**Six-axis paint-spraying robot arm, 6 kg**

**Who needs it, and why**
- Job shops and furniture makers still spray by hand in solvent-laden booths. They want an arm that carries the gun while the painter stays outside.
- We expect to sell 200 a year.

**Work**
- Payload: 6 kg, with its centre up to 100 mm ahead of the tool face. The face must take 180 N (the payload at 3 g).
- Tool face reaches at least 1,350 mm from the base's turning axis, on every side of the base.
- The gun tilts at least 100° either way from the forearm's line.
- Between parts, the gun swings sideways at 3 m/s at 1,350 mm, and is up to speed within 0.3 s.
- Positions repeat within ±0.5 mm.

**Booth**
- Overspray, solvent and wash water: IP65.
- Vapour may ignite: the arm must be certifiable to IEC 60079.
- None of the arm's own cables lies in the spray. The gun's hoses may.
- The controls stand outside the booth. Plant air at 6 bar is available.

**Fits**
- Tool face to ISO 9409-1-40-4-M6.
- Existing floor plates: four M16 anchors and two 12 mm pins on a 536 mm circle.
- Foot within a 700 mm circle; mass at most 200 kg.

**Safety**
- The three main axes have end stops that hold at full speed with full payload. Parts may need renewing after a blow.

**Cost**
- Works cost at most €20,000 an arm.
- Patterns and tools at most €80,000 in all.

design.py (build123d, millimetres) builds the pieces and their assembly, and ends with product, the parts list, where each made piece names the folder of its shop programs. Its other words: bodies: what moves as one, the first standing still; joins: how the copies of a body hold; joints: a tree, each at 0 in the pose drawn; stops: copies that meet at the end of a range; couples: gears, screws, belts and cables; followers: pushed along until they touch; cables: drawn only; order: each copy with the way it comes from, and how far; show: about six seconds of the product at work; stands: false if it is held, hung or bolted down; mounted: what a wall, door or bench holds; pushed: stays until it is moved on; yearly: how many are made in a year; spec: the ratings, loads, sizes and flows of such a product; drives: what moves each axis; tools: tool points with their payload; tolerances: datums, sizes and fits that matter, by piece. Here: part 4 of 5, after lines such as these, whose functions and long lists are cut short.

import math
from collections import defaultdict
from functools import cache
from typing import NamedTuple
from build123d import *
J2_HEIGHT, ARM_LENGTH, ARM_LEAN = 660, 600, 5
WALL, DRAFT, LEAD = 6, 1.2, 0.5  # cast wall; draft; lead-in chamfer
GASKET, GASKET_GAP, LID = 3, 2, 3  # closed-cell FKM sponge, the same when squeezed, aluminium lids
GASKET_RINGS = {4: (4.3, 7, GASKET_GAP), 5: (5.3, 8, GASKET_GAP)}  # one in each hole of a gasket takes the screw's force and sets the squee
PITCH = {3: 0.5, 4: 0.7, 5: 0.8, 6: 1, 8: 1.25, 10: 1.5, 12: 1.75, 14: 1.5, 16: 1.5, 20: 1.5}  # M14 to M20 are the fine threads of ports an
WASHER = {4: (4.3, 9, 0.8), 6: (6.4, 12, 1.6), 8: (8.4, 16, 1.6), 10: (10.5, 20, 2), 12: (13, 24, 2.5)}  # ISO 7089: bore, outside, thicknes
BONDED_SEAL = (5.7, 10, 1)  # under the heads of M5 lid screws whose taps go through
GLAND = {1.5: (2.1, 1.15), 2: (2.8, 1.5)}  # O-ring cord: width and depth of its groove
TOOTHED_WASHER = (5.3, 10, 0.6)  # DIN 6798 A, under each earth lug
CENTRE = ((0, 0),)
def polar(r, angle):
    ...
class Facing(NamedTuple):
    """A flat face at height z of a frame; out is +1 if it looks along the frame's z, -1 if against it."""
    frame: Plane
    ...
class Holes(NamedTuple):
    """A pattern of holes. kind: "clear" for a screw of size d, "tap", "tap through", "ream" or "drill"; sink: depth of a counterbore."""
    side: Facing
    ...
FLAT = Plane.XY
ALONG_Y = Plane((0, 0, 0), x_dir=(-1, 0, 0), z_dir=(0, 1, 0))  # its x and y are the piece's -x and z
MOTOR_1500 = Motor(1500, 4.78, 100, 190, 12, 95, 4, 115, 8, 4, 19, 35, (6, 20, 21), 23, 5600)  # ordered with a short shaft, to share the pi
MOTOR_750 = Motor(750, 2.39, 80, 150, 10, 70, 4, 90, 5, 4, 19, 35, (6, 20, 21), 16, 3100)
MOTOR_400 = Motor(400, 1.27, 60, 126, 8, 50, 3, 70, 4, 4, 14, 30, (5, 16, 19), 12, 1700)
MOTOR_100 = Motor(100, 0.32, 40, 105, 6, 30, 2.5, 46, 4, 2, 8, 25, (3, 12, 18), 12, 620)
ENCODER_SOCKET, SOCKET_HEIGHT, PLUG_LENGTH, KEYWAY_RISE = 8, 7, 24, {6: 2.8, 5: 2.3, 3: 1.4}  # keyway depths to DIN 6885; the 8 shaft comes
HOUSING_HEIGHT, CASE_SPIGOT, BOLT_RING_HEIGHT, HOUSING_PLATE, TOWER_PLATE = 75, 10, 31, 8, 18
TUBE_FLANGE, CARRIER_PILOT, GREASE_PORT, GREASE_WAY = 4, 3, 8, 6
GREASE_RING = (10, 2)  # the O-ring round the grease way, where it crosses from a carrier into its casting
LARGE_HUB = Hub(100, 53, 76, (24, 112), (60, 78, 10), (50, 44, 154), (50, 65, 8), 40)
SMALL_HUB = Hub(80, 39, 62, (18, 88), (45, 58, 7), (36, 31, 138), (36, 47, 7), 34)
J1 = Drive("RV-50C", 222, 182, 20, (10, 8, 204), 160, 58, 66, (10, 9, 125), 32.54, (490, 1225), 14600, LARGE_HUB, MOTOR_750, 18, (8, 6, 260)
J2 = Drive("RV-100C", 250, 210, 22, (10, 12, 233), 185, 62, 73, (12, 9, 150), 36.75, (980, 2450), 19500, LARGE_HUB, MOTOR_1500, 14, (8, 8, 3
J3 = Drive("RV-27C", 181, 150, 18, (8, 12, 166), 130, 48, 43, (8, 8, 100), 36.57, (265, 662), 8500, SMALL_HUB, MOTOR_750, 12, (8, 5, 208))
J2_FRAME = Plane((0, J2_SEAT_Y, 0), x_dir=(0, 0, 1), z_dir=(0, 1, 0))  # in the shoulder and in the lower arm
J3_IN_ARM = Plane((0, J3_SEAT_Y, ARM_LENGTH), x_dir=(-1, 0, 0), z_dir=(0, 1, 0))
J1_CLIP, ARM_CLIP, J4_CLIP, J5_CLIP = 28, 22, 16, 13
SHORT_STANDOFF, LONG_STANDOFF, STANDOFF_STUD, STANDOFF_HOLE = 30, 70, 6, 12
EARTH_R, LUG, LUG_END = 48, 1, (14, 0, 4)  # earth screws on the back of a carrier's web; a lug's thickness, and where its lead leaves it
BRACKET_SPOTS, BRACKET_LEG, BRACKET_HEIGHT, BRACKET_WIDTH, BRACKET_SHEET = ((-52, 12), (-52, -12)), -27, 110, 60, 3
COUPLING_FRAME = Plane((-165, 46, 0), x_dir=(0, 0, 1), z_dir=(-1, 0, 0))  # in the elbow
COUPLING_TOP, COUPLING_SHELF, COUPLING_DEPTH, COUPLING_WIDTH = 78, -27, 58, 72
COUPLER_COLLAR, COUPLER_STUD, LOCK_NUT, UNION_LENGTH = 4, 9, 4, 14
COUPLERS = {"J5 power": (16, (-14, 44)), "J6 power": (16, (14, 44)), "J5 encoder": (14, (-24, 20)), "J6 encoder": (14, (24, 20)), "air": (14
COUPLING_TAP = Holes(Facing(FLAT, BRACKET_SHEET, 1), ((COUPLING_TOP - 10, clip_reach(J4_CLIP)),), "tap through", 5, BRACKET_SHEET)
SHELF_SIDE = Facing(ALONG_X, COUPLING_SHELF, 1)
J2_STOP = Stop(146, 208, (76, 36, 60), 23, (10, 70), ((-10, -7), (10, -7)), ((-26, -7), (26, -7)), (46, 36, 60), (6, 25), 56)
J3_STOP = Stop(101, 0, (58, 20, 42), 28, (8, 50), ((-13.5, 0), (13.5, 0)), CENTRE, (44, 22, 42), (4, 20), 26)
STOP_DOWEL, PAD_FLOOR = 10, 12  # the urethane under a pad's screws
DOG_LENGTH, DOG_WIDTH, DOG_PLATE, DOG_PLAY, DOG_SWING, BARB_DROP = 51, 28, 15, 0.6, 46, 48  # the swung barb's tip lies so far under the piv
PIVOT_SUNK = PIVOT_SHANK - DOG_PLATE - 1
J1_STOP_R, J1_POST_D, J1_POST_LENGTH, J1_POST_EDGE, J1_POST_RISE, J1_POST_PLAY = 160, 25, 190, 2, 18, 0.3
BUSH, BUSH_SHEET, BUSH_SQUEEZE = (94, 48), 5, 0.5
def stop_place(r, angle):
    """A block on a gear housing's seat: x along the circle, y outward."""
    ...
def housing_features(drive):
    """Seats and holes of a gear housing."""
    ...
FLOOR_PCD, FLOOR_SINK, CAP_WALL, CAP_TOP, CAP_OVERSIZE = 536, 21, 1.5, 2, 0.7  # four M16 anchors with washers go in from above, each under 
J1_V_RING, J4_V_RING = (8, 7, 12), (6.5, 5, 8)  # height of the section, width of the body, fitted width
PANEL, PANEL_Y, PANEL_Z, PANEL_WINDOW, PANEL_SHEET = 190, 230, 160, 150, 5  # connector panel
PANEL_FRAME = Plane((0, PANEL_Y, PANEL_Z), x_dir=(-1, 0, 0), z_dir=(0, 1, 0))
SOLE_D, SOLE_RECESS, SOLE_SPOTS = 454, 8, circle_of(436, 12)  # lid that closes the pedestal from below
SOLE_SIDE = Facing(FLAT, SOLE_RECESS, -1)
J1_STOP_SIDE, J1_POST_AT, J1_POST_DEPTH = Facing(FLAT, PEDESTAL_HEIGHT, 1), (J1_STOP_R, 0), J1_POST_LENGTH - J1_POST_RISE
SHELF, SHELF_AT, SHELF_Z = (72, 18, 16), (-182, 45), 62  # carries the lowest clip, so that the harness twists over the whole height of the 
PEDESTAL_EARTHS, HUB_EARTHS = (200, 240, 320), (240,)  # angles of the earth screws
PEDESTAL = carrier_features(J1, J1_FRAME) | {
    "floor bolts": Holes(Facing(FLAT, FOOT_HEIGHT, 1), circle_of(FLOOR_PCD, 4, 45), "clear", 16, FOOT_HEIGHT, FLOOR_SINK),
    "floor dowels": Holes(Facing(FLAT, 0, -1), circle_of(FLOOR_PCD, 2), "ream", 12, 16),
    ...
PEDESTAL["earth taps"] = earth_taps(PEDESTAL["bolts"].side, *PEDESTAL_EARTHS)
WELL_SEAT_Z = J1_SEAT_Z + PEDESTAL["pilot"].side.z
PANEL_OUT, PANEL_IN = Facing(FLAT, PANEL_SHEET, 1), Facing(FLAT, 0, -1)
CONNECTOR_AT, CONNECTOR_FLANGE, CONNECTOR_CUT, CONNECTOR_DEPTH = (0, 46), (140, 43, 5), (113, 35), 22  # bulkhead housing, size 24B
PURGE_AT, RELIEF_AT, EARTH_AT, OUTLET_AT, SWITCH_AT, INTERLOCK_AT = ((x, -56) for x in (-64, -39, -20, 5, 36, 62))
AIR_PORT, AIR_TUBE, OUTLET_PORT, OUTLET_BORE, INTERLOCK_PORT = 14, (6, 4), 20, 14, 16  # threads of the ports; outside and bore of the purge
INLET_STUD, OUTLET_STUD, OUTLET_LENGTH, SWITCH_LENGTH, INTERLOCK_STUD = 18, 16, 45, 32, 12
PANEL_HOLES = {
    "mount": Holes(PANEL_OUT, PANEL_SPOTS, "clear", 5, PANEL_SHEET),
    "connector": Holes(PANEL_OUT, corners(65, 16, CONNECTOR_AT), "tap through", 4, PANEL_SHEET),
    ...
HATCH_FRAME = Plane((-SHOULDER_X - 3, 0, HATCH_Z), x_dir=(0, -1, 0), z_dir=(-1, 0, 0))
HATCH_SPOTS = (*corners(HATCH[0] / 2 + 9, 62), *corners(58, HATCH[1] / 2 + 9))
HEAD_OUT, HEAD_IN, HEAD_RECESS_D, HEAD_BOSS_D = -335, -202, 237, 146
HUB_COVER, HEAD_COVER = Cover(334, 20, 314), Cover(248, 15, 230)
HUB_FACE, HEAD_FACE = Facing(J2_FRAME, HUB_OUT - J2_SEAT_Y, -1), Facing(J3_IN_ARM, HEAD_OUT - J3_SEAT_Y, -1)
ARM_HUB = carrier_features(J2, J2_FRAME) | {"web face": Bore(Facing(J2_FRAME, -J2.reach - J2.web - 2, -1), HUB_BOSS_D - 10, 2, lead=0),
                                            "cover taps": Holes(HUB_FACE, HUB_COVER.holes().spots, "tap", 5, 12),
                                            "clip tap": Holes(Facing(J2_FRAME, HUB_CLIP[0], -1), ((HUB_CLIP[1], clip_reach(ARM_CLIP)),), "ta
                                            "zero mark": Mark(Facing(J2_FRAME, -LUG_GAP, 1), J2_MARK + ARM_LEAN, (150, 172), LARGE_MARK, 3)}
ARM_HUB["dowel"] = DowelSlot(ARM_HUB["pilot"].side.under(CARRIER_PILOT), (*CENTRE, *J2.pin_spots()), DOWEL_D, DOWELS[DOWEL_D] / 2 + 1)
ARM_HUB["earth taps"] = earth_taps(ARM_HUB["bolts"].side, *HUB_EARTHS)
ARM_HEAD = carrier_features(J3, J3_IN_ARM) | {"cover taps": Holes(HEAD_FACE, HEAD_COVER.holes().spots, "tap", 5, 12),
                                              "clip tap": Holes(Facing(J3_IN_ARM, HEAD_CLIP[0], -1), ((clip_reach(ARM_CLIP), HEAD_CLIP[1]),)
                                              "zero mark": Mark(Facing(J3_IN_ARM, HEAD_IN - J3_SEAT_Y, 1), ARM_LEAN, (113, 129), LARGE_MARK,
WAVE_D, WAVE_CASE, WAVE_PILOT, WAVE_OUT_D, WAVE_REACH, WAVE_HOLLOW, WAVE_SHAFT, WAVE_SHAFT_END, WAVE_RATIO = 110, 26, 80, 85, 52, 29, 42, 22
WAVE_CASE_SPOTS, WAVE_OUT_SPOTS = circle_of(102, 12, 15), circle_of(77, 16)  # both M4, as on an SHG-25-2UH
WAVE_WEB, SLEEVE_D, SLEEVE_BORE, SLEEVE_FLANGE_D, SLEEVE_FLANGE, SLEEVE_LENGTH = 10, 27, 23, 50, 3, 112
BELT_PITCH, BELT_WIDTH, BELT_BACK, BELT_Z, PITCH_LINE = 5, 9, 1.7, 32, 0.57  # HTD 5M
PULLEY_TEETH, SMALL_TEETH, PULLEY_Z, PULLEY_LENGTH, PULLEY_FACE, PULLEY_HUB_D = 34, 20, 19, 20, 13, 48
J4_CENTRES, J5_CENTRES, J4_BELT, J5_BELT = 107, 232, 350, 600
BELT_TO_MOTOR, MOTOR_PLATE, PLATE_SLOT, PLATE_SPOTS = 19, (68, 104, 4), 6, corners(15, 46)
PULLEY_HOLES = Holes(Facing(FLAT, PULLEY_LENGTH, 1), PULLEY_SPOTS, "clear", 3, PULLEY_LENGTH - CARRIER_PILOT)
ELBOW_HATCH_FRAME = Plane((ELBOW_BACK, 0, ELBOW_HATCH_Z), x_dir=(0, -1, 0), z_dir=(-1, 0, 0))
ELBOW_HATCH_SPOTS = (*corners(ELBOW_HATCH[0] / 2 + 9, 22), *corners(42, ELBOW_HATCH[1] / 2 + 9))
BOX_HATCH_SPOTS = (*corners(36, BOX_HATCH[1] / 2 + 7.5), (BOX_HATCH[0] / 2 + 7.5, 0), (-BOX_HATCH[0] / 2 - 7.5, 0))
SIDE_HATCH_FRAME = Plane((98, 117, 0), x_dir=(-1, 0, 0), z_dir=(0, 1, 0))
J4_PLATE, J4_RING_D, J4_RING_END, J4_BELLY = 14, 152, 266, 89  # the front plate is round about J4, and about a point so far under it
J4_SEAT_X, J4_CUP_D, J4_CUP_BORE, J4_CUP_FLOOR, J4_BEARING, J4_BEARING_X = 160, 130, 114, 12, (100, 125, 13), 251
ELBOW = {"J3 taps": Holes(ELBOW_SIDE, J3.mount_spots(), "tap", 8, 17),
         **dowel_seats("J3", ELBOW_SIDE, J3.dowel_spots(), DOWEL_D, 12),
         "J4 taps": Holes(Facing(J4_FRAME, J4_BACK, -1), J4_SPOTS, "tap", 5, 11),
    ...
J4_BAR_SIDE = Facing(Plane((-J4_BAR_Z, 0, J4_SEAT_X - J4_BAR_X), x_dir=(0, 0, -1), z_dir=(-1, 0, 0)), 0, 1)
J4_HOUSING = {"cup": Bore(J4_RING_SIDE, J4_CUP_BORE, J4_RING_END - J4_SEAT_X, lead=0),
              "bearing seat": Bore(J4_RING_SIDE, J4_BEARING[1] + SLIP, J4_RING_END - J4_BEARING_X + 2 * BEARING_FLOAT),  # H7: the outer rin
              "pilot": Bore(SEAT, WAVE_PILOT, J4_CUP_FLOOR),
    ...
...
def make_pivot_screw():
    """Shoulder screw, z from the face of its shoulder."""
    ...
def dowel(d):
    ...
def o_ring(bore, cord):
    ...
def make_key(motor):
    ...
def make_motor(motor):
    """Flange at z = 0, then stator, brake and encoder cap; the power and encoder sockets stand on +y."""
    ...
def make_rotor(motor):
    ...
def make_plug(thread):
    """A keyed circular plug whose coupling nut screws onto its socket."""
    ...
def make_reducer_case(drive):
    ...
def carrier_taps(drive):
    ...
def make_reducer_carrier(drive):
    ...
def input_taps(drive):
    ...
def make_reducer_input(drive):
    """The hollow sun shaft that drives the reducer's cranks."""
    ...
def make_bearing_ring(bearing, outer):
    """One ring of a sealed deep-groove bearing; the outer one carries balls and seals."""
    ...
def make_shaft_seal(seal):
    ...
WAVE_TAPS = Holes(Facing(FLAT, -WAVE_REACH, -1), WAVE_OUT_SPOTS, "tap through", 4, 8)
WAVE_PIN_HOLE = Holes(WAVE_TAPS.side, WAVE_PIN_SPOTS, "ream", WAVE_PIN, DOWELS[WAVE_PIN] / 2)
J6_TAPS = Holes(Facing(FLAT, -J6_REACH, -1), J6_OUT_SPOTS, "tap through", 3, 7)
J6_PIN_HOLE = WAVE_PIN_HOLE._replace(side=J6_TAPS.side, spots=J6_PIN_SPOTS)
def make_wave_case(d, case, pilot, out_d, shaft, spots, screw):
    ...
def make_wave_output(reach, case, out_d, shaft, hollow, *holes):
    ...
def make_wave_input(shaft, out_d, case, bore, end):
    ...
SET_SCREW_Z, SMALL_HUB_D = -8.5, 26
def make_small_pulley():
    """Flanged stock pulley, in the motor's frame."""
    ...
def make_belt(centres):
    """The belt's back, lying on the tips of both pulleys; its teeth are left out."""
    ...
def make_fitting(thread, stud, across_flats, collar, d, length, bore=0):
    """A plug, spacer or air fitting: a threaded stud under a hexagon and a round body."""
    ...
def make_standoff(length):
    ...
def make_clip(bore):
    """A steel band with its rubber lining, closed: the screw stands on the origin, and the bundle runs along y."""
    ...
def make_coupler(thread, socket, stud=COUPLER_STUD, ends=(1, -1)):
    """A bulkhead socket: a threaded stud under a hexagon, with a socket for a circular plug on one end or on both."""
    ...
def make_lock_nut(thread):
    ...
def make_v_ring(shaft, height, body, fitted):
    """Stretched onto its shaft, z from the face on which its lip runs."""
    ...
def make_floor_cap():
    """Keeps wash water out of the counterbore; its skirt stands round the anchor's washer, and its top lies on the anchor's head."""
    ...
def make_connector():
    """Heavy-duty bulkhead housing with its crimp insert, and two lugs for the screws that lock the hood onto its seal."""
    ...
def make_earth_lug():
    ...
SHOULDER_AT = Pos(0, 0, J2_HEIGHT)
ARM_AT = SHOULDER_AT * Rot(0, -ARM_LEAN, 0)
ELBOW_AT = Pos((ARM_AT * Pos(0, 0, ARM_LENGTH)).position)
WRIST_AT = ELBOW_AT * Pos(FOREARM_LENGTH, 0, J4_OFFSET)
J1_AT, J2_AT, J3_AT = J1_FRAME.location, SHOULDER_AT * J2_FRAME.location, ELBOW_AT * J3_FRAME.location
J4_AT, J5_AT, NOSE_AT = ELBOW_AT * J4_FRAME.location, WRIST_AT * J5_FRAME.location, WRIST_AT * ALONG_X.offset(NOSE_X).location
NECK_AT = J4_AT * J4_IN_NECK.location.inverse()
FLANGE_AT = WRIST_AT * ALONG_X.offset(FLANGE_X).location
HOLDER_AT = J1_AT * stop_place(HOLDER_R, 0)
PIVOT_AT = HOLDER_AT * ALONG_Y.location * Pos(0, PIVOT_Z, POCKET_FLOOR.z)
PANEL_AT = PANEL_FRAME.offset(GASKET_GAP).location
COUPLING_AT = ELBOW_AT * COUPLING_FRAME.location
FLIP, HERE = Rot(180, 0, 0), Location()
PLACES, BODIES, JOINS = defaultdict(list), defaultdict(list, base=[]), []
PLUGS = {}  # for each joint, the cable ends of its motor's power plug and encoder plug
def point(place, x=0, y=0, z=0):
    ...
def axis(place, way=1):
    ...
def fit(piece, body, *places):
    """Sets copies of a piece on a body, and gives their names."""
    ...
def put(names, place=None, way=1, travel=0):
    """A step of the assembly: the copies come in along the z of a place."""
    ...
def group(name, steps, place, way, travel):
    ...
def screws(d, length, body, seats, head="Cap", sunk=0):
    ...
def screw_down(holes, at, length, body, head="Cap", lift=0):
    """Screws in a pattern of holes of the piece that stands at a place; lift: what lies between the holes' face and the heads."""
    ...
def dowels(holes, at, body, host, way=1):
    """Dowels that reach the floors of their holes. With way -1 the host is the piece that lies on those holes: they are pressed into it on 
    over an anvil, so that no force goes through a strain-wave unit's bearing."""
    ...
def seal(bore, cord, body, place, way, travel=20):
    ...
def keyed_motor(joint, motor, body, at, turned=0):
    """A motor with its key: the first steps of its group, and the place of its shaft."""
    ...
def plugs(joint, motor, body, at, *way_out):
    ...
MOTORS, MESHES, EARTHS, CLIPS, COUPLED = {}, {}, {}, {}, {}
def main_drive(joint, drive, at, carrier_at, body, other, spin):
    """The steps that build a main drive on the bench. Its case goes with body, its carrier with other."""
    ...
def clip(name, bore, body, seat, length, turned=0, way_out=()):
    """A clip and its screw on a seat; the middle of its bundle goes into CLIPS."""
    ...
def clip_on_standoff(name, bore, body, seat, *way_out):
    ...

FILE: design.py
def coupling_steps():
    """The bracket behind the elbow's back lid, its couplers, and the plugs on them; each line's two ends go into COUPLED."""
    bench, mated = [put(fit("Coupling bracket", "elbow", COUPLING_AT))], []
    over_sill, round_shelf = [[-5, 0, 0], [0, -COUPLING_FRAME.origin.Y, 6], [-77, 0, 0], [0, 0, -6], [-40, 0, 0]], [[0, -85, 0], [0, 0, 100], [-100, 0, 0]]
    for name, (thread, spot) in sorted(COUPLERS.items(), key=lambda item: item[1][1][1]):
        seat, kind = COUPLING_AT * SHELF_SIDE.at(*spot), name.split()[-1]
        piece, socket = {"power": ("Wrist connector", MOTOR_400.socket), "encoder": ("Encoder coupler", ENCODER_SOCKET), "air": ("Air union", 0)}[kind]
        upper, lower = ends = seat * Pos(0, 0, COUPLER_COLLAR), seat * Pos(0, 0, -COUPLER_STUD) * FLIP
        bench += [put(fit(piece, "elbow", seat), seat, 1, 20), put(fit(f"Lock nut M{thread}", "elbow", seat * Pos(0, 0, -BRACKET_SHEET) * FLIP), seat, -1, 15)]
        if socket:
            mated += [put(fit(f"Plug M{socket}", "elbow", upper), upper, 1, SOCKET_HEIGHT + 1),
                      {"put": fit(f"Plug M{socket}", "elbow", lower), "path": [axis(lower, PLUG_LENGTH + 2), *round_shelf]}]
        COUPLED[name] = [point(end, z=PLUG_LENGTH) for end in ends] if socket else [point(seat, z=UNION_LENGTH), point(lower)]
    return [{"group": "couplers", "steps": bench}, {"put": ["@couplers"], "path": over_sill},
            screw_down(ELBOW["coupling taps"], ELBOW_AT, 12, "elbow", lift=BRACKET_SHEET), *mated,
            *clip("elbow", J4_CLIP, "elbow", COUPLING_AT * COUPLING_TAP.seats()[0], 8, 90)]


def earth_lugs(name, body, seats, length):
    """On each screw one lug for one lead, over a toothed washer that bites into bare metal."""
    EARTHS[name] = [seat * Pos(0, 0, TOOTHED_WASHER[2]) for seat in seats]
    return [put(fit("Toothed washer", body, *seats), seats[0], 1, 10), put(fit("Earth lug", body, *EARTHS[name]), seats[0], 1, 10),
            screws(5, length, body, [lug * Pos(0, 0, LUG) for lug in EARTHS[name]])]


def earth_on_web(found, angles, at, body):
    return earth_lugs(body, body, [at * seat * Rot(0, 0, -angle) for seat, angle in zip(found["earth taps"].seats(), angles)], 8)


def onto_carrier(drive, found, at, body):
    """Bolts a casting to a reducer's carrier, plugs the grease outlet, and fits the cable tube through both."""
    tube_at = at * found["bolts"].side.frame.location * Pos(0, 0, found["bolts"].side.z)
    tube = fit("Large cable tube" if drive.hub == LARGE_HUB else "Small cable tube", body, tube_at)
    bolts = found["bolts"]
    washers = fit(f"Washer M{bolts.d}", body, *(at * seat for seat in bolts.seats()))
    return [put(washers, tube_at, -1, 10), screw_down(bolts, at, 25 if drive == J3 else 35, body, lift=WASHER[bolts.d][2]),
            put(fit("Grease plug", body, at * found["drain"].seats()[0]), tube_at, -1, 10),
            seal(drive.hub.tube[0], 2, body, tube_at * Pos(0, 0, GLAND[2][1] / 2), -1),
            put(tube, tube_at, -1, drive.hub.tube[2] + 2), screw_down(found["tube taps"], at, 10, body, lift=TUBE_FLANGE)]


def grease_ring(found, at, body):
    gland = found["drain gland"]
    return seal(*GREASE_RING, body, at * gland.side.at(*gland.at, gland.depth / 2), 1)


def stop_block(joint, drive, stop, at, body):
    place, (d, length), names = at * stop_place(stop.r, stop.angle), stop.pad_screw, ("Stop block", "Stop pad") if drive == J2 else ("Small stop block", "Small stop pad")
    steps = [put(fit(names[0], body, place))]
    for way, taps in zip((1, -1), stop.end_taps()):
        washers = [place * seat * Pos(0, 0, PAD_FLOOR) for seat in taps.seats()]
        steps += [put(fit(names[1], body, place * stop.end(way, stop.pad[0] / 2)), washers[0], 1, 5), put(fit(f"Washer M{d}", body, *washers), washers[0], 1, stop.pad[0]),
                  screws(d, length, body, [washer * Pos(0, 0, WASHER[d][2]) for washer in washers], sunk=stop.pad[0] - PAD_FLOOR)]
    return [dowels(housing_features(drive)["stop dowels"], at, body, f"{joint} housing-1"), *group(f"{joint} stop", steps, place, 1, 70),
            screw_down(stop.holes(), place, stop.screw[1], body)]


def floor_caps():
    """Pressed in once the robot is anchored."""
    bolts = PEDESTAL["floor bolts"]
    caps = fit("Floor cap", "base", *bolts.seats())
    JOINS.extend([cap, "Pedestal-1", "press"] for cap in caps)
    return [{"put": [cap], "path": [[0, 0, FLOOR_SINK + 2], [round(x), round(y), 0]]} for cap, (x, y) in zip(caps, bolts.spots)]


def v_ring(joint, body, place, host, way, travel):
    name = fit(f"{joint} V-ring", body, place)
    JOINS.append([*name, host, "press"])
    return put(name, place, way, travel)


def pedestal_stop():
    bush = fit("Stop bush", "base", J1_STOP_SIDE.at(*J1_POST_AT, BUSH_SHEET))
    post = fit("Pedestal stop", "base", J1_STOP_SIDE.at(*J1_POST_AT, J1_POST_DEPTH))
    JOINS.extend([[*bush, "Pedestal-1", "press"], [*post, *bush, "press"]])
    return [put(post, HERE, 1, J1_POST_LENGTH), put(bush, HERE, 1, J1_POST_RISE + 2 * BUSH_SHEET)]


def gasket(name, body, face, holes, travel):
    """A gasket on a face, with a ring in each of its holes."""
    rings = fit(f"Gasket ring M{holes.d}", body, *(face * Pos(spot) for spot in holes.spots))
    return [put(fit(name, body, face * Pos(0, 0, (GASKET_GAP - GASKET) / 2)), face, 1, travel), put(rings, face, 1, travel)]


def lid(name, seal_name, body, face, holes, length, head="Painted button", travel=20, sealed=False):
    """A gasket, a lid and its screws on a face; holes is the pattern in the lid."""
    top = face * Pos(0, 0, GASKET_GAP)
    washers = [put(fit("Bonded seal", body, *(top * seat for seat in holes.seats())), face, 1, travel)] if sealed else []
    return [*gasket(seal_name, body, face, holes, travel), put(fit(name, body, top), face, 1, travel), *washers,
            screw_down(holes, top, length, body, head, BONDED_SEAL[2] * sealed)]


def lid_holes(spots, d):
    return Holes(Facing(FLAT, LID, 1), spots, "clear", d, LID)


def wave_unit(joint, at, body, other):
    unit = fit("Wave case", body, at) + fit("Wave output", other, at) + fit("Wave input", f"{joint} input", at)
    MESHES[joint] = [unit[2], unit[1]],
    return [put(unit, at, -1, 90), screws(4, 35, body, [at * Facing(FLAT, -WAVE_CASE, -1).at(*spot) for spot in WAVE_CASE_SPOTS])]


def belt_drive(joint, at, motor_at, body, taps_at, taps):
    """The large pulley, the motor on its slotted plate, and the belt."""
    motor, pulley_at, rotor = MOTOR_400, at * Pos(0, 0, PULLEY_Z), f"{joint} rotor"
    steps, _ = keyed_motor(joint, motor, body, motor_at)
    large, small, belt = fit("Large pulley", f"{joint} input", pulley_at), fit("Small pulley", rotor, motor_at), fit(f"{joint} belt", body, at * Pos(0, 0, BELT_Z))
    MESHES[joint] += (small + large, belt[0])
    grub = motor_at * Facing(ALONG_Y, motor.shaft / 2 + 6, 1).at(0, SET_SCREW_Z)
    washers = [taps_at * seat * Pos(0, 0, MOTOR_PLATE[2]) for seat in taps.seats()]
    return [put(large, at, 1, 40), screw_down(PULLEY_HOLES, pulley_at, 25, f"{joint} input"),
            *group(f"{joint} motor", [*steps, put(fit("Motor plate", body, motor_at * Pos(0, 0, -MOTOR_PLATE[2])), motor_at, -1, 30),
                                      screws(4, 12, body, [motor_at * Pos(x, y, motor.flange) for x, y in motor.spots()]),
                                      put(small, motor_at, -1, 25), put(fit("Set screw M3x6", rotor, grub), grub, 1, 10)], at, 1, 140),
            {"put": belt, "in_place": "wound"},  # endless: it is slipped over the pulleys with the motor slid in along its slots
            put(fit("Washer M4", body, *washers), at, 1, 10), screws(4, 12, body, [seat * Pos(0, 0, WASHER[4][2]) for seat in washers])]


def onto_wave(found, at, body):
    sleeve_at = at * found["bolts"].side.frame.location * Pos(0, 0, found["bolts"].side.z)
    return [screw_down(found["bolts"], at, 16, body), put(fit("Cable sleeve", body, sleeve_at), sleeve_at, -1, 150), screw_down(found["sleeve taps"], at, 10, body, lift=SLEEVE_FLANGE)]

def shoulder_steps():
    """Pedestal, J1 drive, shoulder and J2 drive."""
    j1, j1_motor = main_drive("J1", J1, J1_AT, J1_AT, "shoulder", "base", 180)
    j2, j2_motor = main_drive("J2", J2, J2_AT, ARM_AT * J2_FRAME.location, "shoulder", "lower arm", 180)
    swivel = [put(fit("Shoulder", "shoulder", SHOULDER_AT)), *group("J1 drive", j1, J1_AT, -1, 170), screw_down(housing_features(J1)["mount"], J1_AT, 80, "shoulder"),
              dowels(housing_features(J1)["stop dowels"], J1_AT, "shoulder", "J1 housing-1"),
              put(fit("Dog holder", "shoulder", HOLDER_AT), J1_AT, -1, 70), screw_down(HOLDER_HOLES, HOLDER_AT, 50, "shoulder"),
              put(fit("J1 dog", "dog", PIVOT_AT * Pos(0, 0, DOG_PLAY)), PIVOT_AT, 1, 20), put(fit("Pivot screw", "shoulder", PIVOT_AT * Pos(0, 0, -PIVOT_SUNK)), PIVOT_AT, 1, 50),
              v_ring("J1", "shoulder", Pos(0, 0, WELL_SEAT_Z), "J1 reducer case-1", -1, 40)]
    return [put(fit("Pedestal", "base", HERE)), *pedestal_stop(), grease_ring(PEDESTAL, HERE, "base"), *group("swivel", swivel, HERE, 1, 80),
            *onto_carrier(J1, PEDESTAL, HERE, "base"), *earth_on_web(PEDESTAL, PEDESTAL_EARTHS, HERE, "base"),
            *group("J2 drive", j2, J2_AT, -1, 270), screw_down(housing_features(J2)["mount"], J2_AT, 20, "shoulder"), *stop_block("J2", J2, J2_STOP, J2_AT, "shoulder"),
            *plugs("J1", J1.motor, "shoulder", j1_motor), *plugs("J2", J2.motor, "shoulder", j2_motor, [0, 0, -60], [-180, 0, 0])]


def arm_steps():
    """Lower arm, and the elbow with the J3 and J4 drives."""
    j3, j3_motor = main_drive("J3", J3, J3_AT, ARM_AT * J3_IN_ARM.location, "elbow", "lower arm", 0)
    j4_motor = J4_AT * Pos(J4_CENTRES, 0, BELT_Z + BELT_TO_MOTOR) * Rot(0, 0, 180)
    j4 = [put(fit("J4 housing", "elbow", J4_AT)), dowels(J4_HOUSING["dowels"], J4_AT, "elbow", "J4 housing-1"), *wave_unit("J4", J4_AT, "elbow", "forearm"),
          *belt_drive("J4", J4_AT, j4_motor, "elbow", J4_AT, J4_HOUSING["plate taps"]), *plugs("J4", MOTOR_400, "elbow", j4_motor)]
    elbow = [put(fit("Elbow", "elbow", ELBOW_AT)), *group("J3 drive", j3, J3_AT, -1, 170), screw_down(housing_features(J3)["mount"], J3_AT, 80, "elbow"),
             *stop_block("J3", J3, J3_STOP, J3_AT, "elbow"), *plugs("J3", J3.motor, "elbow", j3_motor),
             *group("J4 drive", j4, J4_AT, -1, 230), screw_down(J4_HOUSING["mount"], J4_AT, 16, "elbow", "Painted cap")]
    arm = [put(fit("Lower arm", "lower arm", ARM_AT)), grease_ring(ARM_HUB, ARM_AT, "lower arm"), grease_ring(ARM_HEAD, ARM_AT, "lower arm")]
    return [*group("arm", arm, J2_AT, -1, 120), *onto_carrier(J2, ARM_HUB, ARM_AT, "lower arm"),
            *earth_on_web(ARM_HUB, HUB_EARTHS, ARM_AT, "lower arm"),
            *group("elbow", elbow, J3_AT, 1, 140), *onto_carrier(J3, ARM_HEAD, ARM_AT, "lower arm")]


def forearm_steps():
    """Neck, J4 stop, and the forearm with the J5 drive; the wrist harness is laid through them before the lid goes on."""
    post_at, bar_at = NECK_AT * POST_SIDE.at(), J4_AT * J4_BAR_SIDE.at()
    j5_motor = J5_AT * Pos(J5_CENTRES, 0, J5_PLATE_Z) * Rot(0, 180, 0)
    bearing_at = NECK_AT * Pos(0, 0, J4_BEARING_X - NECK_X)
    bearing = fit("Neck bearing outer", "elbow", bearing_at) + fit("Neck bearing inner", "forearm", bearing_at)
    JOINS.append([bearing[1], "Neck-1", "press"])
    neck = [put(fit("Neck", "forearm", NECK_AT)), dowels(NECK["end dowel"], NECK_AT, "forearm", "Neck-1"), dowels(WAVE_PIN_HOLE, J4_AT, "forearm", "Neck-1", -1),
            v_ring("J4", "forearm", NECK_AT * Pos(0, 0, J4_RING_END - NECK_X), "Neck-1", 1, 140),
            put(bearing, NECK_AT, -1, 60)]  # warmed, and pushed to its shoulder by the inner ring
    return [*group("neck", neck, NECK_AT, 1, 70), *onto_wave(NECK, NECK_AT, "forearm"),
            put(fit("J4 post", "forearm", post_at), post_at, 1, 20), screw_down(POST_HOLES, post_at, 16, "forearm"),
            put(fit("J4 bar", "elbow", bar_at), bar_at, 1, 20), screw_down(BAR_HOLES, bar_at, 30, "elbow", "Painted cap"),
            put(fit("Forearm", "forearm", WRIST_AT), NECK_AT, 1, 20), screw_down(FOREARM["neck bolts"], WRIST_AT, 20, "forearm"),
            *clip_on_standoff("forearm", J4_CLIP, "forearm", WRIST_AT * FOREARM["standoff tap"].seats()[0], [0, 30, 0], [80, 0, 0]),
            *wave_unit("J5", J5_AT, "forearm", "wrist"),
            *belt_drive("J5", J5_AT, j5_motor, "forearm", WRIST_AT, FOREARM["plate taps"]),
            *plugs("J5", MOTOR_400, "forearm", j5_motor, [42, 0, 0], [0, 0, -25], [70, 0, 0], [0, 0, 190]),
            *lid("Forearm lid", "Forearm gasket", "forearm", WRIST_AT * BOX_HATCH_FRAME.location, lid_holes(BOX_HATCH_SPOTS, 4), 12),
            screw_down(FOREARM["valve taps"], WRIST_AT, 8, "forearm", "Button")]


def wrist_steps():
    """Wrist box, J6 drive and tool flange."""
    unit_at, motor_at = NOSE_AT * Pos(0, 0, J6_SEAT_Z) * FLIP, NOSE_AT * Pos(0, 0, J6_MOTOR_Z) * Rot(0, 0, -90) * FLIP
    unit = fit("J6 reducer case", "wrist", unit_at) + fit("J6 reducer output", "flange", unit_at) + fit("J6 reducer input", "J6 rotor", motor_at * Pos(0, 0, J6_MOTOR_Z - J6_SEAT_Z))
    MESHES["J6"] = [unit[2], unit[1]],
    nose = [put(fit("Nose", "wrist", NOSE_AT)), put(unit, NOSE_AT, 1, 40), screw_down(NOSE["case taps"], NOSE_AT, 20, "wrist", lift=J6_CASE),
            *group("J6 motor", keyed_motor("J6", MOTOR_100, "wrist", motor_at)[0], NOSE_AT, -1, 80),
            screws(4, 12, "wrist", [motor_at * Pos(x, y, MOTOR_100.flange) for x, y in MOTOR_100.spots()])]
    box = [put(fit("Wrist", "wrist", WRIST_AT)), dowels(WAVE_PIN_HOLE, J5_AT, "wrist", "Wrist-1", -1), dowels(WRIST["nose dowel"], WRIST_AT, "wrist", "Wrist-1")]
    flange = [put(fit("Tool flange", "flange", FLANGE_AT)), dowels(J6_PIN_HOLE, unit_at, "flange", "Tool flange-1", -1)]
    return [*group("wrist box", box, J5_AT, -1, 240), *onto_wave(WRIST, WRIST_AT, "wrist"), *group("J6 drive", nose, NOSE_AT, 1, 80),
            screw_down(NOSE["mount"], NOSE_AT, 16, "wrist", "Painted cap"), *plugs("J6", MOTOR_100, "wrist", motor_at, [-45, 0, 0], [0, -80, 0]),
            *group("tool flange", flange, NOSE_AT, 1, 20), screw_down(FLANGE["mount"], FLANGE_AT, 12, "flange")]


def clip_steps():
    """The couplers and clips that are fitted through the covers' openings, and the belt guard that carries a clip."""
    feet = [WRIST_AT * seat for seat in FOREARM["guard taps"].seats()]
    heads = [foot * Pos(0, 0, SHORT_STANDOFF + LID) for foot in feet]
    return [*coupling_steps(), *clip("pedestal", J1_CLIP, "base", PEDESTAL["clip tap"].seats()[0], 10, 180),
            *clip("hub", ARM_CLIP, "lower arm", ARM_AT * ARM_HUB["clip tap"].seats()[0], 10, -90),
            *clip("head", ARM_CLIP, "lower arm", ARM_AT * ARM_HEAD["clip tap"].seats()[0], 8),
            put(fit(f"Standoff M5x{SHORT_STANDOFF}", "forearm", *feet), J5_AT, 1, 10), put(fit("Belt guard", "forearm", J5_AT * Pos(0, 0, GUARD_Z)), HERE, 1, GUARD[1]),
            screws(5, 12, "forearm", heads[1:]), *clip("guard", J5_CLIP, "forearm", heads[0], 12, -90),
            *clip_on_standoff("wrist", J5_CLIP, "wrist", WRIST_AT * WRIST["standoff tap"].seats()[0])]


def closing_steps():
    """With the harness clipped in: the connector panel and all covers."""
    inward, panel = PANEL_AT * FLIP, PANEL_AT
    fitted = [put(fit("Connector panel", "base", panel)), put(fit("Connector", "base", panel * PANEL_OUT.at(*CONNECTOR_AT)), panel, 1, 30),
              screw_down(PANEL_HOLES["connector"], panel, 10, "base", lift=CONNECTOR_FLANGE[2]),
              put(fit("Purge inlet", "base", panel * PANEL_OUT.at(*PURGE_AT)), panel, 1, 20), put(fit("Relief valve", "base", panel * PANEL_OUT.at(*RELIEF_AT)), panel, 1, 10),
              put(fit("Purge outlet", "base", panel * PANEL_IN.at(*OUTLET_AT)), inward, 1, 20), put(fit("Pressure switch", "base", panel * PANEL_IN.at(*SWITCH_AT)), inward, 1, 10),
              put(fit("Interlock socket", "base", panel * PANEL_OUT.at(*INTERLOCK_AT)), panel, 1, 20),
              *earth_lugs("panel", "base", [panel * PANEL_IN.at(*EARTH_AT) * Rot(0, 0, -90)], 6)]
    return [*gasket("Panel gasket", "base", PANEL_FRAME.location, PANEL_HOLES["mount"], 80), *group("panel", fitted, panel, 1, 90),
            screw_down(PANEL_HOLES["mount"], panel, 16, "base"),
            *lid("Pedestal lid", "Pedestal gasket", "base", SOLE_SIDE.at(), lid_holes(SOLE_SPOTS, 4), 12),
            *lid("Shoulder lid", "Shoulder gasket", "shoulder", SHOULDER_AT * HATCH_FRAME.location, lid_holes(HATCH_SPOTS, 5), 12, sealed=True),
            *lid("Hub cover", "Hub gasket", "lower arm", ARM_AT * HUB_FACE.at(), HUB_COVER.holes(), 16, "Cap"),
            *lid("Head cover", "Head gasket", "lower arm", ARM_AT * HEAD_FACE.at(), HEAD_COVER.holes(), 16, "Cap"),
            *lid("Elbow lid", "Elbow gasket", "elbow", ELBOW_AT * ELBOW_HATCH_FRAME.location, lid_holes(ELBOW_HATCH_SPOTS, 5), 12),
            *lid("Forearm lid", "Forearm gasket", "elbow", ELBOW_AT * SIDE_HATCH_FRAME.location, lid_holes(BOX_HATCH_SPOTS, 4), 12),
            *lid("Belt cover", "Belt gasket", "forearm", WRIST_AT * ALONG_Y.offset(CHEEK_OUT).location, BELT_COVER["mount"], 16, "Cap"),
            *lid("Wrist lid", "Wrist gasket", "wrist", WRIST_AT * WRIST_LID_SIDE.at(), lid_holes(WRIST_LID_SPOTS, 4), 12)]


ORDER = [*shoulder_steps(), *arm_steps(), *forearm_steps(), *wrist_steps(), *clip_steps(), *closing_steps(), *floor_caps()]

# ================================================================ harness
# Its lines are torsion cables for 360 degrees a metre, and the purge tube. They cross each joint on its axis, between two clips that are closed with
# the joint at the middle of its travel. The trunk ends at the couplers in the elbow, so the forearm comes off with its own harness. Both go in
# finished and tested, the thickest plug first: 27 across through the 44 tube of J1, 20 through the 31 of J3, and 16 through the 23 of J4 and J5.
# The loop in the pedestal lets the panel come out with the connector wired.
LINES = {**{f"J{k} power": 8 if k <= 3 else 6 for k in range(1, 7)}, **{f"J{k} encoder": 5 for k in range(1, 7)}, "earth": 3, "air": AIR_TUBE[0]}
LINE_FINISH = {"power": "orange rubber", "encoder": "green rubber", "earth": "yellow rubber", "air": "blue plastic"}


def motor_lines(*numbers):
    return [f"J{k} {kind}" for k in numbers for kind in ("power", "encoder")]


def packed(bore, names):
    """Where lines lie side by side against the inside of a circle."""
    shares = [math.asin(LINES[name] / (bore - LINES[name])) for name in names]
    return {name: polar((bore - LINES[name] - LEAD) / 2, 360 * (sum(shares[:k]) + shares[k] / 2) / sum(shares)) for k, name in enumerate(names)}


def run(body, bore, *points):
    """Corners of the bundle's middle line that a body carries; bore names the bundle."""
    return [(body, Vector(at), bore) for at in points]


def clipped(name, *along):
    return [point(CLIPS[name], y=y) for y in along]


BUNDLES = {J5_CLIP: packed(J5_CLIP, [*motor_lines(6), "air"]), J4_CLIP: packed(J4_CLIP, [*motor_lines(5, 6), "air"]),
           ARM_CLIP: packed(ARM_CLIP, [*motor_lines(3, 4, 5, 6), "earth"]) | {"air": (0, 0)}}
BUNDLES[J1_CLIP] = packed(J1_CLIP, [*motor_lines(1, 2, 3, 4, 5), "earth"]) | BUNDLES[J5_CLIP]
CONNECTOR_Z, LOOP_Z, HUB_RUN_Y = PANEL_Z + CONNECTOR_AT[1], point(CLIPS["pedestal"]).Z, clipped("hub", 0)[0].Y
PANEL_LOOP = run("base", J1_CLIP, (0, 125, CONNECTOR_Z), (0, 60, CONNECTOR_Z), (0, 60, 130))
TO_HUB = [*run("base", J1_CLIP, *clipped("pedestal", 50, -SHELF_AT[1]), (0, 0, LOOP_Z)),
          *run("shoulder", J1_CLIP, point(J1_AT, z=HOUSING_HEIGHT + 10), *clipped("J1", -20, 60)),
          *run("shoulder", ARM_CLIP, *clipped("J2", 43, -20), point(J2_AT, z=HOUSING_HEIGHT + 10)), *run("lower arm", ARM_CLIP, point(ARM_AT, y=HUB_RUN_Y))]
TRUNK = [*PANEL_LOOP, *TO_HUB,
         *run("lower arm", ARM_CLIP, *clipped("hub", 60), *clipped("head", 80, -20), point(ARM_AT, 0, HEAD_OUT + 1, ARM_LENGTH)),
         *run("elbow", ARM_CLIP, point(J3_AT, z=HOUSING_HEIGHT + 10), *clipped("J3", -20, 85)),
         *run("elbow", J4_CLIP, *(point(COUPLING_AT, x, 0, z) for x, z in ((-5, -105), (-88, -35), (-88, 0))))]
WRIST_HARNESS = [*run("elbow", J4_CLIP, *clipped("elbow", 14, -45), point(COUPLING_AT, COUPLING_TOP + 35, 0, -110), point(J4_AT, z=100)),
                 *run("forearm", J4_CLIP, point(WRIST_AT, -380), point(WRIST_AT, -280, -29, -8), *clipped("forearm", -38, OVER_MOTOR - FOREARM["standoff tap"].spots[0][1])),
                 *run("forearm", J5_CLIP, *(point(J5_AT, CABLE_WINDOW_AT[0], y, z) for y, z in ((OVER_MOTOR, -90), (0, -40), (0, GUARD_Z + 12))),
                      *clipped("guard", 18, -20), point(J5_AT, z=GUARD_Z + 22)),
                 *run("wrist", J5_CLIP, *clipped("wrist", WRIST["standoff tap"].spots[0][1], -25))]
PURGE_END = point(WRIST_AT, NOSE_X - 25, -40, 65)


def lane(spine, name):
    """The corners of a line that keeps its place in the bundle, for as long as it belongs to it."""
    ways = [(b[1] - a[1]).normalized() for a, b in zip(spine, spine[1:])]
    across, path = [Vector(1, 0, 0), ways[0].cross(Vector(1, 0, 0))], []
    for (body, corner, bore), before, after in zip(spine, [ways[0], *ways], [*ways, ways[-1]]):
        mitre = (before + after).normalized()
        if name in BUNDLES[bore]:
            aside = across[0] * BUNDLES[bore][name][0] + across[1] * BUNDLES[bore][name][1]
            path.append((body, corner + aside - before * (aside.dot(mitre) / before.dot(mitre))))
        across = [way - mitre * (2 * way.dot(mitre)) for way in across]
    return path


def cable(path, d, finish):
    """A cable along straight runs, with bends of a little over three diameters at their corners."""
    ways = [(b[1] - a[1]).normalized() for a, b in zip(path, path[1:])]
    through = [(*path[0], ways[0])]
    for (body, corner), before, after in zip(path[1:], ways, ways[1:]):
        reach = max(3.1 * d * math.tan(math.radians(before.get_angle(after)) / 2), d)
        through += [(body, corner - before * reach, before), (body, corner + after * reach, after)]
    through.append((*path[-1], ways[-1]))
    return {"d": d, "finish": finish, "through": [[body, [round(v, 2) for v in at], [round(v, 4) for v in way]] for body, at, way in through]}


def line(name, path):
    return cable(path, LINES[name], LINE_FINISH[name.split()[-1]])


def to_plug(name, path):
    """Takes a motor's cable from the last corner of its lane round into its plug."""
    (joint, kind), (*path, (body, leave)) = name.split(), path
    plug = PLUGS[joint][kind == "encoder"]
    before = point(plug, z=3.5 * LINES[name] + 2)
    turns = {"J1": [leave, Vector(leave.X, before.Y + 10, leave.Z), before + Vector(0, 10, 0)],
             "J2": [leave + Vector(0, 0, 10), Vector(before.X, before.Y, leave.Z + 10), before],
             "J3": [Vector(leave.X, before.Y + 45, leave.Z), Vector(leave.X, before.Y + 45, before.Z), before],
             "J4": [Vector(leave.X, before.Y, leave.Z), before],
             "J5": [Vector(leave.X, leave.Y, before.Z), before],
             "J6": [leave, Vector(before.X, before.Y, leave.Z), before]}[joint]
    return [*path, *((body, at) for at in turns), (body, point(plug))]


def coupled(name, trunk):
    """A line of the wrist in its two lengths: the trunk's, which rises into its coupler, and that which goes on from there."""
    (above, below), (body, last) = COUPLED[name], trunk[-1]
    return ([*trunk[:-1], (body, Vector(below.X, below.Y, last.Z)), (body, below)],
            [(body, above), (body, above + Vector(0, 0, 12)), *lane(WRIST_HARNESS, name)])


def motor_cables(name):
    """From the connector's insert to a motor's plug; those of J5 and J6 are in two lengths."""
    trunk, inner = lane(TRUNK, name), point(PANEL_AT, z=PANEL_SHEET - CONNECTOR_DEPTH).Y
    trunk = [*(("base", Vector(3 * trunk[0][1].X, inner - deep, trunk[0][1].Z)) for deep in (0, 25)), *trunk]
    *first, last = coupled(name, trunk) if name in COUPLED else (trunk,)
    return [line(name, path) for path in (*first, to_plug(name, last))]


def purge_tubes():
    """From the inlet to the far end of the arm, where the tube ends open beside the J6 motor."""
    inlet = [("base", point(PANEL_AT, *PURGE_AT, PANEL_SHEET - INLET_STUD - deep)) for deep in (0, 25)]
    trunk, wrist = coupled("air", [*inlet, ("base", point(PANEL_AT, PURGE_AT[0], CONNECTOR_AT[1], -60)), *lane(TRUNK, "air")])
    return [line("air", trunk), line("air", [*wrist, ("wrist", PURGE_END)])]


def at_lug(lug, rise):
    """A lead's end in a lug, and its first corner."""
    return [point(lug, *LUG_END), point(lug, *LUG_END[:2], rise)]


def earth_leads():
    """Three screws on the pedestal's web take one lead each: from the connector's earth pole, from the panel, and from the lower arm."""
    pole, web = [point(PANEL_AT, -50, CONNECTOR_AT[1] + 8, PANEL_SHEET - CONNECTOR_DEPTH - deep) for deep in (0, 70)], [at_lug(lug, 190) for lug in EARTHS["base"]]
    arm = lane(TRUNK, "earth")[len(PANEL_LOOP):len(PANEL_LOOP + TO_HUB)]
    return [*(line("earth", [("base", p) for p in (*start, *end[::-1])]) for start, end in zip((pole, at_lug(EARTHS["panel"][0], 80)), web)),
            line("earth", [*(("base", p) for p in web[2]), *arm, *(("lower arm", p) for p in at_lug(EARTHS["lower arm"][0], 40)[::-1])])]


def panel_lead(start, end, d, finish, deep):
    """A lead behind the panel, between two terminals that look into the pedestal."""
    inner = [Vector(p.X, PANEL_Y - deep, p.Z) for p in (start, end)]
    return cable([("base", p) for p in (start, *inner, end)], d, finish)


def panel_leads():
    socket, leads = point(PANEL_AT, *INTERLOCK_AT, PANEL_SHEET - INTERLOCK_STUD), []
    switches = (point(PANEL_AT, *SWITCH_AT, -SWITCH_LENGTH), point(PANEL_AT, OUTLET_AT[0] + OUTLET_BORE / 2 + 3, OUTLET_AT[1], -OUTLET_LENGTH))
    for switch, x, deep in zip(switches, (2, -2), (44, 56)):
        leads += [panel_lead(switch + Vector(0, 0, z), socket + Vector(x, 0, z), 2, "light blue rubber", deep) for z in (2, -2)]
    return leads


def copies(piece, shape):
    return [place * shape for place in PLACES[piece]]

if __name__ == "__main__":
    assembly = Compound(children=[
        *copies("Pedestal", make_pedestal()),  # Pedestal
        *copies("Shoulder", make_shoulder()),  # Shoulder
        *copies("Lower arm", make_lower_arm()),  # Lower arm
        *copies("Elbow", make_elbow()),  # Elbow
        *copies("Forearm", make_forearm()),  # Forearm
        *copies("Wrist", make_wrist()),  # Wrist
        *copies("J1 housing", make_j1_housing()),  # J1 housing
        *copies("J2 housing", make_j2_housing()),  # J2 housing
        *copies("J3 housing", make_j3_housing()),  # J3 housing
        *copies("J4 housing", make_j4_housing()),  # J4 housing
        *copies("Hub cover", make_hub_cover()),  # Hub cover
        *copies("Head cover", make_head_cover()),  # Head cover
        *copies("Belt cover", make_belt_cover()),  # Belt cover
        *copies("Neck", make_neck()),  # Neck
        *copies("Nose", make_nose()),  # Nose
        *copies("Tool flange", make_tool_flange()),  # Tool flange
        *copies("Pinion", make_pinion()),  # Pinion
        *copies("Large centre wheel", make_large_wheel()),  # Large centre wheel
        *copies("Small centre wheel", make_small_wheel()),  # Small centre wheel
        *copies("Large cable tube", make_large_tube()),  # Large cable tube
        *copies("Small cable tube", make_small_tube()),  # Small cable tube
        *copies("Cable sleeve", make_sleeve()),  # Cable sleeve
        *copies("Large pulley", make_pulley()),  # Large pulley
        *copies("Motor plate", make_motor_plate()),  # Motor plate
        *copies("Stop block", make_large_block()),  # Stop block
        *copies("Stop pad", make_large_pad()),  # Stop pad
        *copies("Small stop block", make_small_block()),  # Small stop block
        *copies("Small stop pad", make_small_pad()),  # Small stop pad
        *copies("Pedestal stop", make_pedestal_stop()),  # Pedestal stop
        *copies("Stop bush", make_stop_bush()),  # Stop bush
        *copies("J1 dog", make_j1_dog()),  # J1 dog
        *copies("Dog holder", make_dog_holder()),  # Dog holder
        *copies("J4 bar", make_j4_bar()),  # J4 bar
        *copies("J4 post", make_j4_post()),  # J4 post
        *copies("Pedestal lid", make_pedestal_lid()),  # Pedestal lid
        *copies("Shoulder lid", make_shoulder_lid()),  # Shoulder lid
        *copies("Elbow lid", make_elbow_lid()),  # Elbow lid
        *copies("Forearm lid", make_forearm_lid()),  # Forearm lid
        *copies("Wrist lid", make_wrist_lid()),  # Wrist lid
        *copies("Pedestal gasket", make_pedestal_gasket()),  # Pedestal gasket
        *copies("Shoulder gasket", make_shoulder_gasket()),  # Shoulder gasket
        *copies("Elbow gasket", make_elbow_gasket()),  # Elbow gasket
        *copies("Forearm gasket", make_forearm_gasket()),  # Forearm gasket
        *copies("Wrist gasket", make_wrist_gasket()),  # Wrist gasket
        *copies("Hub gasket", make_hub_gasket()),  # Hub gasket
        *copies("Head gasket", make_head_gasket()),  # Head gasket
        *copies("Belt gasket", make_belt_gasket()),  # Belt gasket
        *copies("Panel gasket", make_panel_gasket()),  # Panel gasket
        *copies("Connector panel", make_panel()),  # Connector panel
        *copies("Harness bracket", make_harness_bracket()),  # Harness bracket
        *copies("Coupling bracket", make_coupling_bracket()),  # Coupling bracket
        *copies("Belt guard", make_belt_guard()),  # Belt guard
        *copies("Motor 1500 W", make_motor(MOTOR_1500)),  # Motor 1500 W
        *copies("Rotor 1500 W", make_rotor(MOTOR_1500)),  # Rotor 1500 W
        *copies("Motor 750 W", make_motor(MOTOR_750)),  # Motor 750 W
        *copies("Rotor 750 W", make_rotor(MOTOR_750)),  # Rotor 750 W
        *copies("Motor 400 W", make_motor(MOTOR_400)),  # Motor 400 W
        *copies("Rotor 400 W", make_rotor(MOTOR_400)),  # Rotor 400 W
        *copies("Motor 100 W", make_motor(MOTOR_100)),  # Motor 100 W
        *copies("Rotor 100 W", make_rotor(MOTOR_100)),  # Rotor 100 W
        *copies("J1 reducer case", make_reducer_case(J1)),  # J1 reducer case
        *copies("J1 reducer carrier", make_reducer_carrier(J1)),  # J1 reducer carrier
        *copies("J1 reducer input", make_reducer_input(J1)),  # J1 reducer input
        *copies("J2 reducer case", make_reducer_case(J2)),  # J2 reducer case
        *copies("J2 reducer carrier", make_reducer_carrier(J2)),  # J2 reducer carrier
        *copies("J2 reducer input", make_reducer_input(J2)),  # J2 reducer input
        *copies("J3 reducer case", make_reducer_case(J3)),  # J3 reducer case
        *copies("J3 reducer carrier", make_reducer_carrier(J3)),  # J3 reducer carrier
        *copies("J3 reducer input", make_reducer_input(J3)),  # J3 reducer input
        *copies("Large bearing outer", make_bearing_ring(LARGE_HUB.bearing, True)),  # Large bearing outer
        *copies("Large bearing inner", make_bearing_ring(LARGE_HUB.bearing, False)),  # Large bearing inner
        *copies("Large shaft seal", make_shaft_seal(LARGE_HUB.seal)),  # Large shaft seal
        *copies("Small bearing outer", make_bearing_ring(SMALL_HUB.bearing, True)),  # Small bearing outer
        *copies("Small bearing inner", make_bearing_ring(SMALL_HUB.bearing, False)),  # Small bearing inner
        *copies("Small shaft seal", make_shaft_seal(SMALL_HUB.seal)),  # Small shaft seal
        *copies("Neck bearing outer", make_bearing_ring(J4_BEARING, True)),  # Neck bearing outer
        *copies("Neck bearing inner", make_bearing_ring(J4_BEARING, False)),  # Neck bearing inner
        *copies("J1 V-ring", make_v_ring(J1.pilot, *J1_V_RING)),  # J1 V-ring
        *copies("J4 V-ring", make_v_ring(NECK_TUBE_D, *J4_V_RING)),  # J4 V-ring
        *copies("Wave case", make_wave_case(WAVE_D, WAVE_CASE, WAVE_PILOT, WAVE_OUT_D, WAVE_SHAFT, WAVE_CASE_SPOTS, 4)),  # Wave case
        *copies("Wave output", make_wave_output(WAVE_REACH, WAVE_CASE, WAVE_OUT_D, WAVE_SHAFT, WAVE_HOLLOW, WAVE_TAPS, WAVE_PIN_HOLE)),  # Wave output
        *copies("Wave input", make_wave_input(WAVE_SHAFT, WAVE_OUT_D, WAVE_CASE, WAVE_HOLLOW, WAVE_SHAFT_END)),  # Wave input
        *copies("J6 reducer case", make_wave_case(J6_D, J6_CASE, J6_PILOT, J6_OUT_D, J6_HUB, J6_CASE_SPOTS, 3)),  # J6 reducer case
        *copies("J6 reducer output", make_wave_output(J6_REACH, J6_CASE, J6_OUT_D, J6_HUB, 0, J6_TAPS, J6_PIN_HOLE)),  # J6 reducer output
        *copies("J6 reducer input", make_wave_input(J6_HUB, J6_OUT_D, J6_CASE, MOTOR_100.shaft, 6)),  # J6 reducer input
        *copies("Small pulley", make_small_pulley()),  # Small pulley
        *copies("J4 belt", make_belt(J4_CENTRES)),  # J4 belt
        *copies("J5 belt", make_belt(J5_CENTRES)),  # J5 belt
        *copies("Key 6", make_key(MOTOR_750)),  # Key 6
        *copies("Key 5", make_key(MOTOR_400)),  # Key 5
        *copies("Key 3", make_key(MOTOR_100)),  # Key 3
        *copies("Plug M23", make_plug(23)),  # Plug M23
        *copies("Plug M16", make_plug(16)),  # Plug M16
        *copies("Plug M12", make_plug(12)),  # Plug M12
        *copies("Plug M8", make_plug(ENCODER_SOCKET)),  # Plug M8
        *copies("Grease plug", make_fitting(8, 7, 12, 4, 0, 0)),  # Grease plug
        *copies("Clip 28", make_clip(J1_CLIP)),  # Clip 28
        *copies("Clip 22", make_clip(ARM_CLIP)),  # Clip 22
        *copies("Clip 16", make_clip(J4_CLIP)),  # Clip 16
        *copies("Clip 13", make_clip(J5_CLIP)),  # Clip 13
        *copies("Standoff M5x30", make_standoff(SHORT_STANDOFF)),  # Standoff M5x30
        *copies("Standoff M5x70", make_standoff(LONG_STANDOFF)),  # Standoff M5x70
        *copies("Wrist connector", make_coupler(16, MOTOR_400.socket)),  # Wrist connector
        *copies("Encoder coupler", make_coupler(14, ENCODER_SOCKET)),  # Encoder coupler
        *copies("Air union", make_fitting(AIR_PORT, COUPLER_STUD, 17, COUPLER_COLLAR, 13, UNION_LENGTH, AIR_TUBE[1])),  # Air union
        *copies("Lock nut M14", make_lock_nut(14)),  # Lock nut M14
        *copies("Lock nut M16", make_lock_nut(16)),  # Lock nut M16
        *copies("Connector", make_connector()),  # Connector
        *copies("Interlock socket", make_coupler(INTERLOCK_PORT, 12, INTERLOCK_STUD, (1,))),  # Interlock socket
        *copies("Floor cap", make_floor_cap()),  # Floor cap
        *copies("Purge inlet", make_fitting(AIR_PORT, INLET_STUD, 19, 8, 19, 24, AIR_TUBE[1])),  # Purge inlet
        *copies("Purge outlet", make_fitting(OUTLET_PORT, OUTLET_STUD, 27, 8, 27, OUTLET_LENGTH, OUTLET_BORE)),  # Purge outlet
        *copies("Relief valve", make_fitting(AIR_PORT, 8, 19, 6, 17, 14)),  # Relief valve
        *copies("Bonded seal", ring(*BONDED_SEAL)),  # Bonded seal
        *copies("Gasket ring M4", ring(*GASKET_RINGS[4])),  # Gasket ring M4
        *copies("Gasket ring M5", ring(*GASKET_RINGS[5])),  # Gasket ring M5
        *copies("Toothed washer", ring(*TOOTHED_WASHER)),  # Toothed washer
        *copies("Pivot screw", make_pivot_screw()),  # Pivot screw
        *copies("Pressure switch", make_fitting(5, 4, 12, 6, 20, SWITCH_LENGTH)),  # Pressure switch
        *copies("Earth lug", make_earth_lug()),  # Earth lug
        *copies("Washer M4", ring(*WASHER[4])),  # Washer M4
        *copies("Washer M6", ring(*WASHER[6])),  # Washer M6
        *copies("Washer M8", ring(*WASHER[8])),  # Washer M8
        *copies("Washer M10", ring(*WASHER[10])),  # Washer M10
        *copies("Washer M12", ring(*WASHER[12])),  # Washer M12
        *copies("Dowel 4", dowel(4)),  # Dowel 4
        *copies("Dowel 6", dowel(6)),  # Dowel 6
        *copies("Dowel 8", dowel(8)),  # Dowel 8
        *copies("Dowel 10", dowel(10)),  # Dowel 10
        *copies("Cap screw M3x10", cap_screw(3, 10)),  # Cap screw M3x10
        *copies("Cap screw M3x12", cap_screw(3, 12)),  # Cap screw M3x12
        *copies("Cap screw M3x20", cap_screw(3, 20)),  # Cap screw M3x20
        *copies("Cap screw M3x25", cap_screw(3, 25)),  # Cap screw M3x25
        *copies("Cap screw M4x10", cap_screw(4, 10)),  # Cap screw M4x10
        *copies("Cap screw M4x12", cap_screw(4, 12)),  # Cap screw M4x12
        *copies("Cap screw M4x16", cap_screw(4, 16)),  # Cap screw M4x16
        *copies("Cap screw M4x20", cap_screw(4, 20)),  # Cap screw M4x20
        *copies("Cap screw M4x35", cap_screw(4, 35)),  # Cap screw M4x35
        *copies("Cap screw M5x6", cap_screw(5, 6)),  # Cap screw M5x6
        *copies("Cap screw M5x8", cap_screw(5, 8)),  # Cap screw M5x8
        *copies("Cap screw M5x10", cap_screw(5, 10)),  # Cap screw M5x10
        *copies("Cap screw M5x12", cap_screw(5, 12)),  # Cap screw M5x12
        *copies("Cap screw M5x16", cap_screw(5, 16)),  # Cap screw M5x16
        *copies("Cap screw M5x20", cap_screw(5, 20)),  # Cap screw M5x20
        *copies("Cap screw M5x35", cap_screw(5, 35)),  # Cap screw M5x35
        *copies("Cap screw M6x16", cap_screw(6, 16)),  # Cap screw M6x16
        *copies("Cap screw M6x20", cap_screw(6, 20)),  # Cap screw M6x20
        *copies("Cap screw M6x25", cap_screw(6, 25)),  # Cap screw M6x25
        *copies("Cap screw M8x20", cap_screw(8, 20)),  # Cap screw M8x20
        *copies("Cap screw M8x25", cap_screw(8, 25)),  # Cap screw M8x25
        *copies("Cap screw M8x30", cap_screw(8, 30)),  # Cap screw M8x30
        *copies("Cap screw M8x50", cap_screw(8, 50)),  # Cap screw M8x50
        *copies("Cap screw M8x80", cap_screw(8, 80)),  # Cap screw M8x80
        *copies("Cap screw M10x35", cap_screw(10, 35)),  # Cap screw M10x35
        *copies("Cap screw M10x40", cap_screw(10, 40)),  # Cap screw M10x40
        *copies("Cap screw M10x50", cap_screw(10, 50)),  # Cap screw M10x50
        *copies("Cap screw M10x70", cap_screw(10, 70)),  # Cap screw M10x70
        *copies("Cap screw M12x35", cap_screw(12, 35)),  # Cap screw M12x35
        *copies("O-ring 10x2", o_ring(*GREASE_RING)),  # O-ring 10x2
        *copies("O-ring 36x2", o_ring(36, 2)),  # O-ring 36x2
        *copies("O-ring 50x2", o_ring(50, 2)),  # O-ring 50x2
        *copies("O-ring 53x2", o_ring(53, 2)),  # O-ring 53x2
        *copies("O-ring 70x1.5", o_ring(70, 1.5)),  # O-ring 70x1.5
        *copies("O-ring 76x2", o_ring(76, 2)),  # O-ring 76x2
        *copies("O-ring 83x2", o_ring(83, 2)),  # O-ring 83x2
        *copies("O-ring 95x1.5", o_ring(95, 1.5)),  # O-ring 95x1.5
        *copies("O-ring 150x2", o_ring(150, 2)),  # O-ring 150x2
        *copies("O-ring 182x2", o_ring(182, 2)),  # O-ring 182x2
        *copies("O-ring 210x2", o_ring(210, 2)),  # O-ring 210x2
        *copies("Button screw M5x8", button_screw(5, 8)),  # Button screw M5x8
        *copies("Painted button screw M4x12", button_screw(4, 12)),  # Painted button screw M4x12
        *copies("Painted button screw M5x12", button_screw(5, 12)),  # Painted button screw M5x12
        *copies("Painted cap screw M5x16", cap_screw(5, 16)),  # Painted cap screw M5x16
        *copies("Painted cap screw M5x30", cap_screw(5, 30)),  # Painted cap screw M5x30
        *copies("Set screw M3x6", set_screw(3, 6)),  # Set screw M3x6
    ])

# ================================================================ product
BLUE, GREY, BARE = "#1565f5 paint", "#5e5c60 paint", "aluminium"
# The foundry delivers the castings in temper T6; that step is left out of their processes
CAST, BAR, SHEET, GEAR_STEEL, STEEL, FKM = "aluminium A356", "aluminium 6061-T6", "aluminium 5052-H32", "case-hardening steel 16MnCr5", "steel C45", "rubber FKM"
SPONGE, URETHANE, URETHANE_SHEET = "foam", "TPU", "rubber PU"
DOG_STEEL, POST_STEEL, MILD = "alloy steel 42CrMo4", "structural steel S355", "mild steel S235"


def threads(*features):
    """The tapped holes among a piece's features."""
    return [{"male": False, "d": holes.d, "pitch": PITCH[holes.d], "from": list(seat.position), "to": list(point(seat, z=-holes.depth))}
            for holes in features if isinstance(holes, Holes) and holes.kind.startswith("tap") for seat in holes.seats()]


def stud(d, length):
    return {"male": True, "d": d, "pitch": PITCH[d], "from": [0, 0, 0], "to": [0, 0, -length]}


def socket_thread(d, start, end, male=True):
    """The fine thread on which a circular plug's nut runs."""
    return {"male": male, "d": d, "pitch": 1, "from": list(start), "to": list(end)}


def coupler_threads(thread, socket):
    return [stud(thread, COUPLER_STUD), *(socket_thread(socket, (0, 0, z), (0, 0, z + way * SOCKET_HEIGHT)) for z, way in ((COUPLER_COLLAR, 1), (-COUPLER_STUD, -1)))]


def made(name, material, finish, *features):
    return {name: {"folder": name.lower().replace(" ", "_"), "material": material, "finish": finish} | ({"threads": threads(*features)} if threads(*features) else {})}


def bought(name, what, material, finish, grams, threaded=()):
    return {name: {"bought": what, "material": material, "finish": finish, "grams": grams} | ({"threads": list(threaded)} if threaded else {})}


def bought_motor(motor):
    what = f"AC servo motor {motor.watts} W 200 V {motor.torque} N m 3000 rpm, {motor.square} frame, with shaft seal, 24 V brake and battery-less 17-bit multi-turn absolute encoder"
    sockets = [socket_thread(d, (0, motor.square / 2, z), (0, motor.square / 2 + SOCKET_HEIGHT, z)) for d, z in motor.sockets()]
    end = threads(Holes(Facing(FLAT, -motor.shaft_length, -1), CENTRE, "tap", 5, 15)) if motor.shaft > 10 else ()
    return (bought(f"Motor {motor.watts} W", what, "aluminium", "black paint", round(0.75 * motor.grams), sockets)
            | bought(f"Rotor {motor.watts} W", what, "steel", "steel", round(0.25 * motor.grams), end))


def bought_reducer(joint, drive):
    what = f"hollow cycloidal reducer {drive.name}, {drive.ratio}:1, {drive.limits[0]} N m, with main bearings, seal and flanged centre gear"
    return (bought(f"{joint} reducer case", what, "steel", BLUE, round(0.29 * drive.grams))
            | bought(f"{joint} reducer carrier", what, "steel", "steel", round(0.655 * drive.grams), threads(carrier_taps(drive)))
            | bought(f"{joint} reducer input", what, "steel", "steel", round(0.055 * drive.grams), threads(input_taps(drive))))


def bought_bearing(name, bearing, number, grams):
    what = "ball bearing {} 2RS, {} x {} x {}".format(number, *bearing)
    return bought(f"{name} bearing outer", what, "steel", "steel", round(0.6 * grams)) | bought(f"{name} bearing inner", what, "steel", "steel", round(0.4 * grams))


def bought_hub(size, hub, number, grams):
    return (bought_bearing(size, hub.bearing, number, grams)
            | bought(f"{size} shaft seal", "radial shaft seal {} x {} x {} FKM".format(*hub.seal), FKM, "brown rubber", round(grams / 7)))
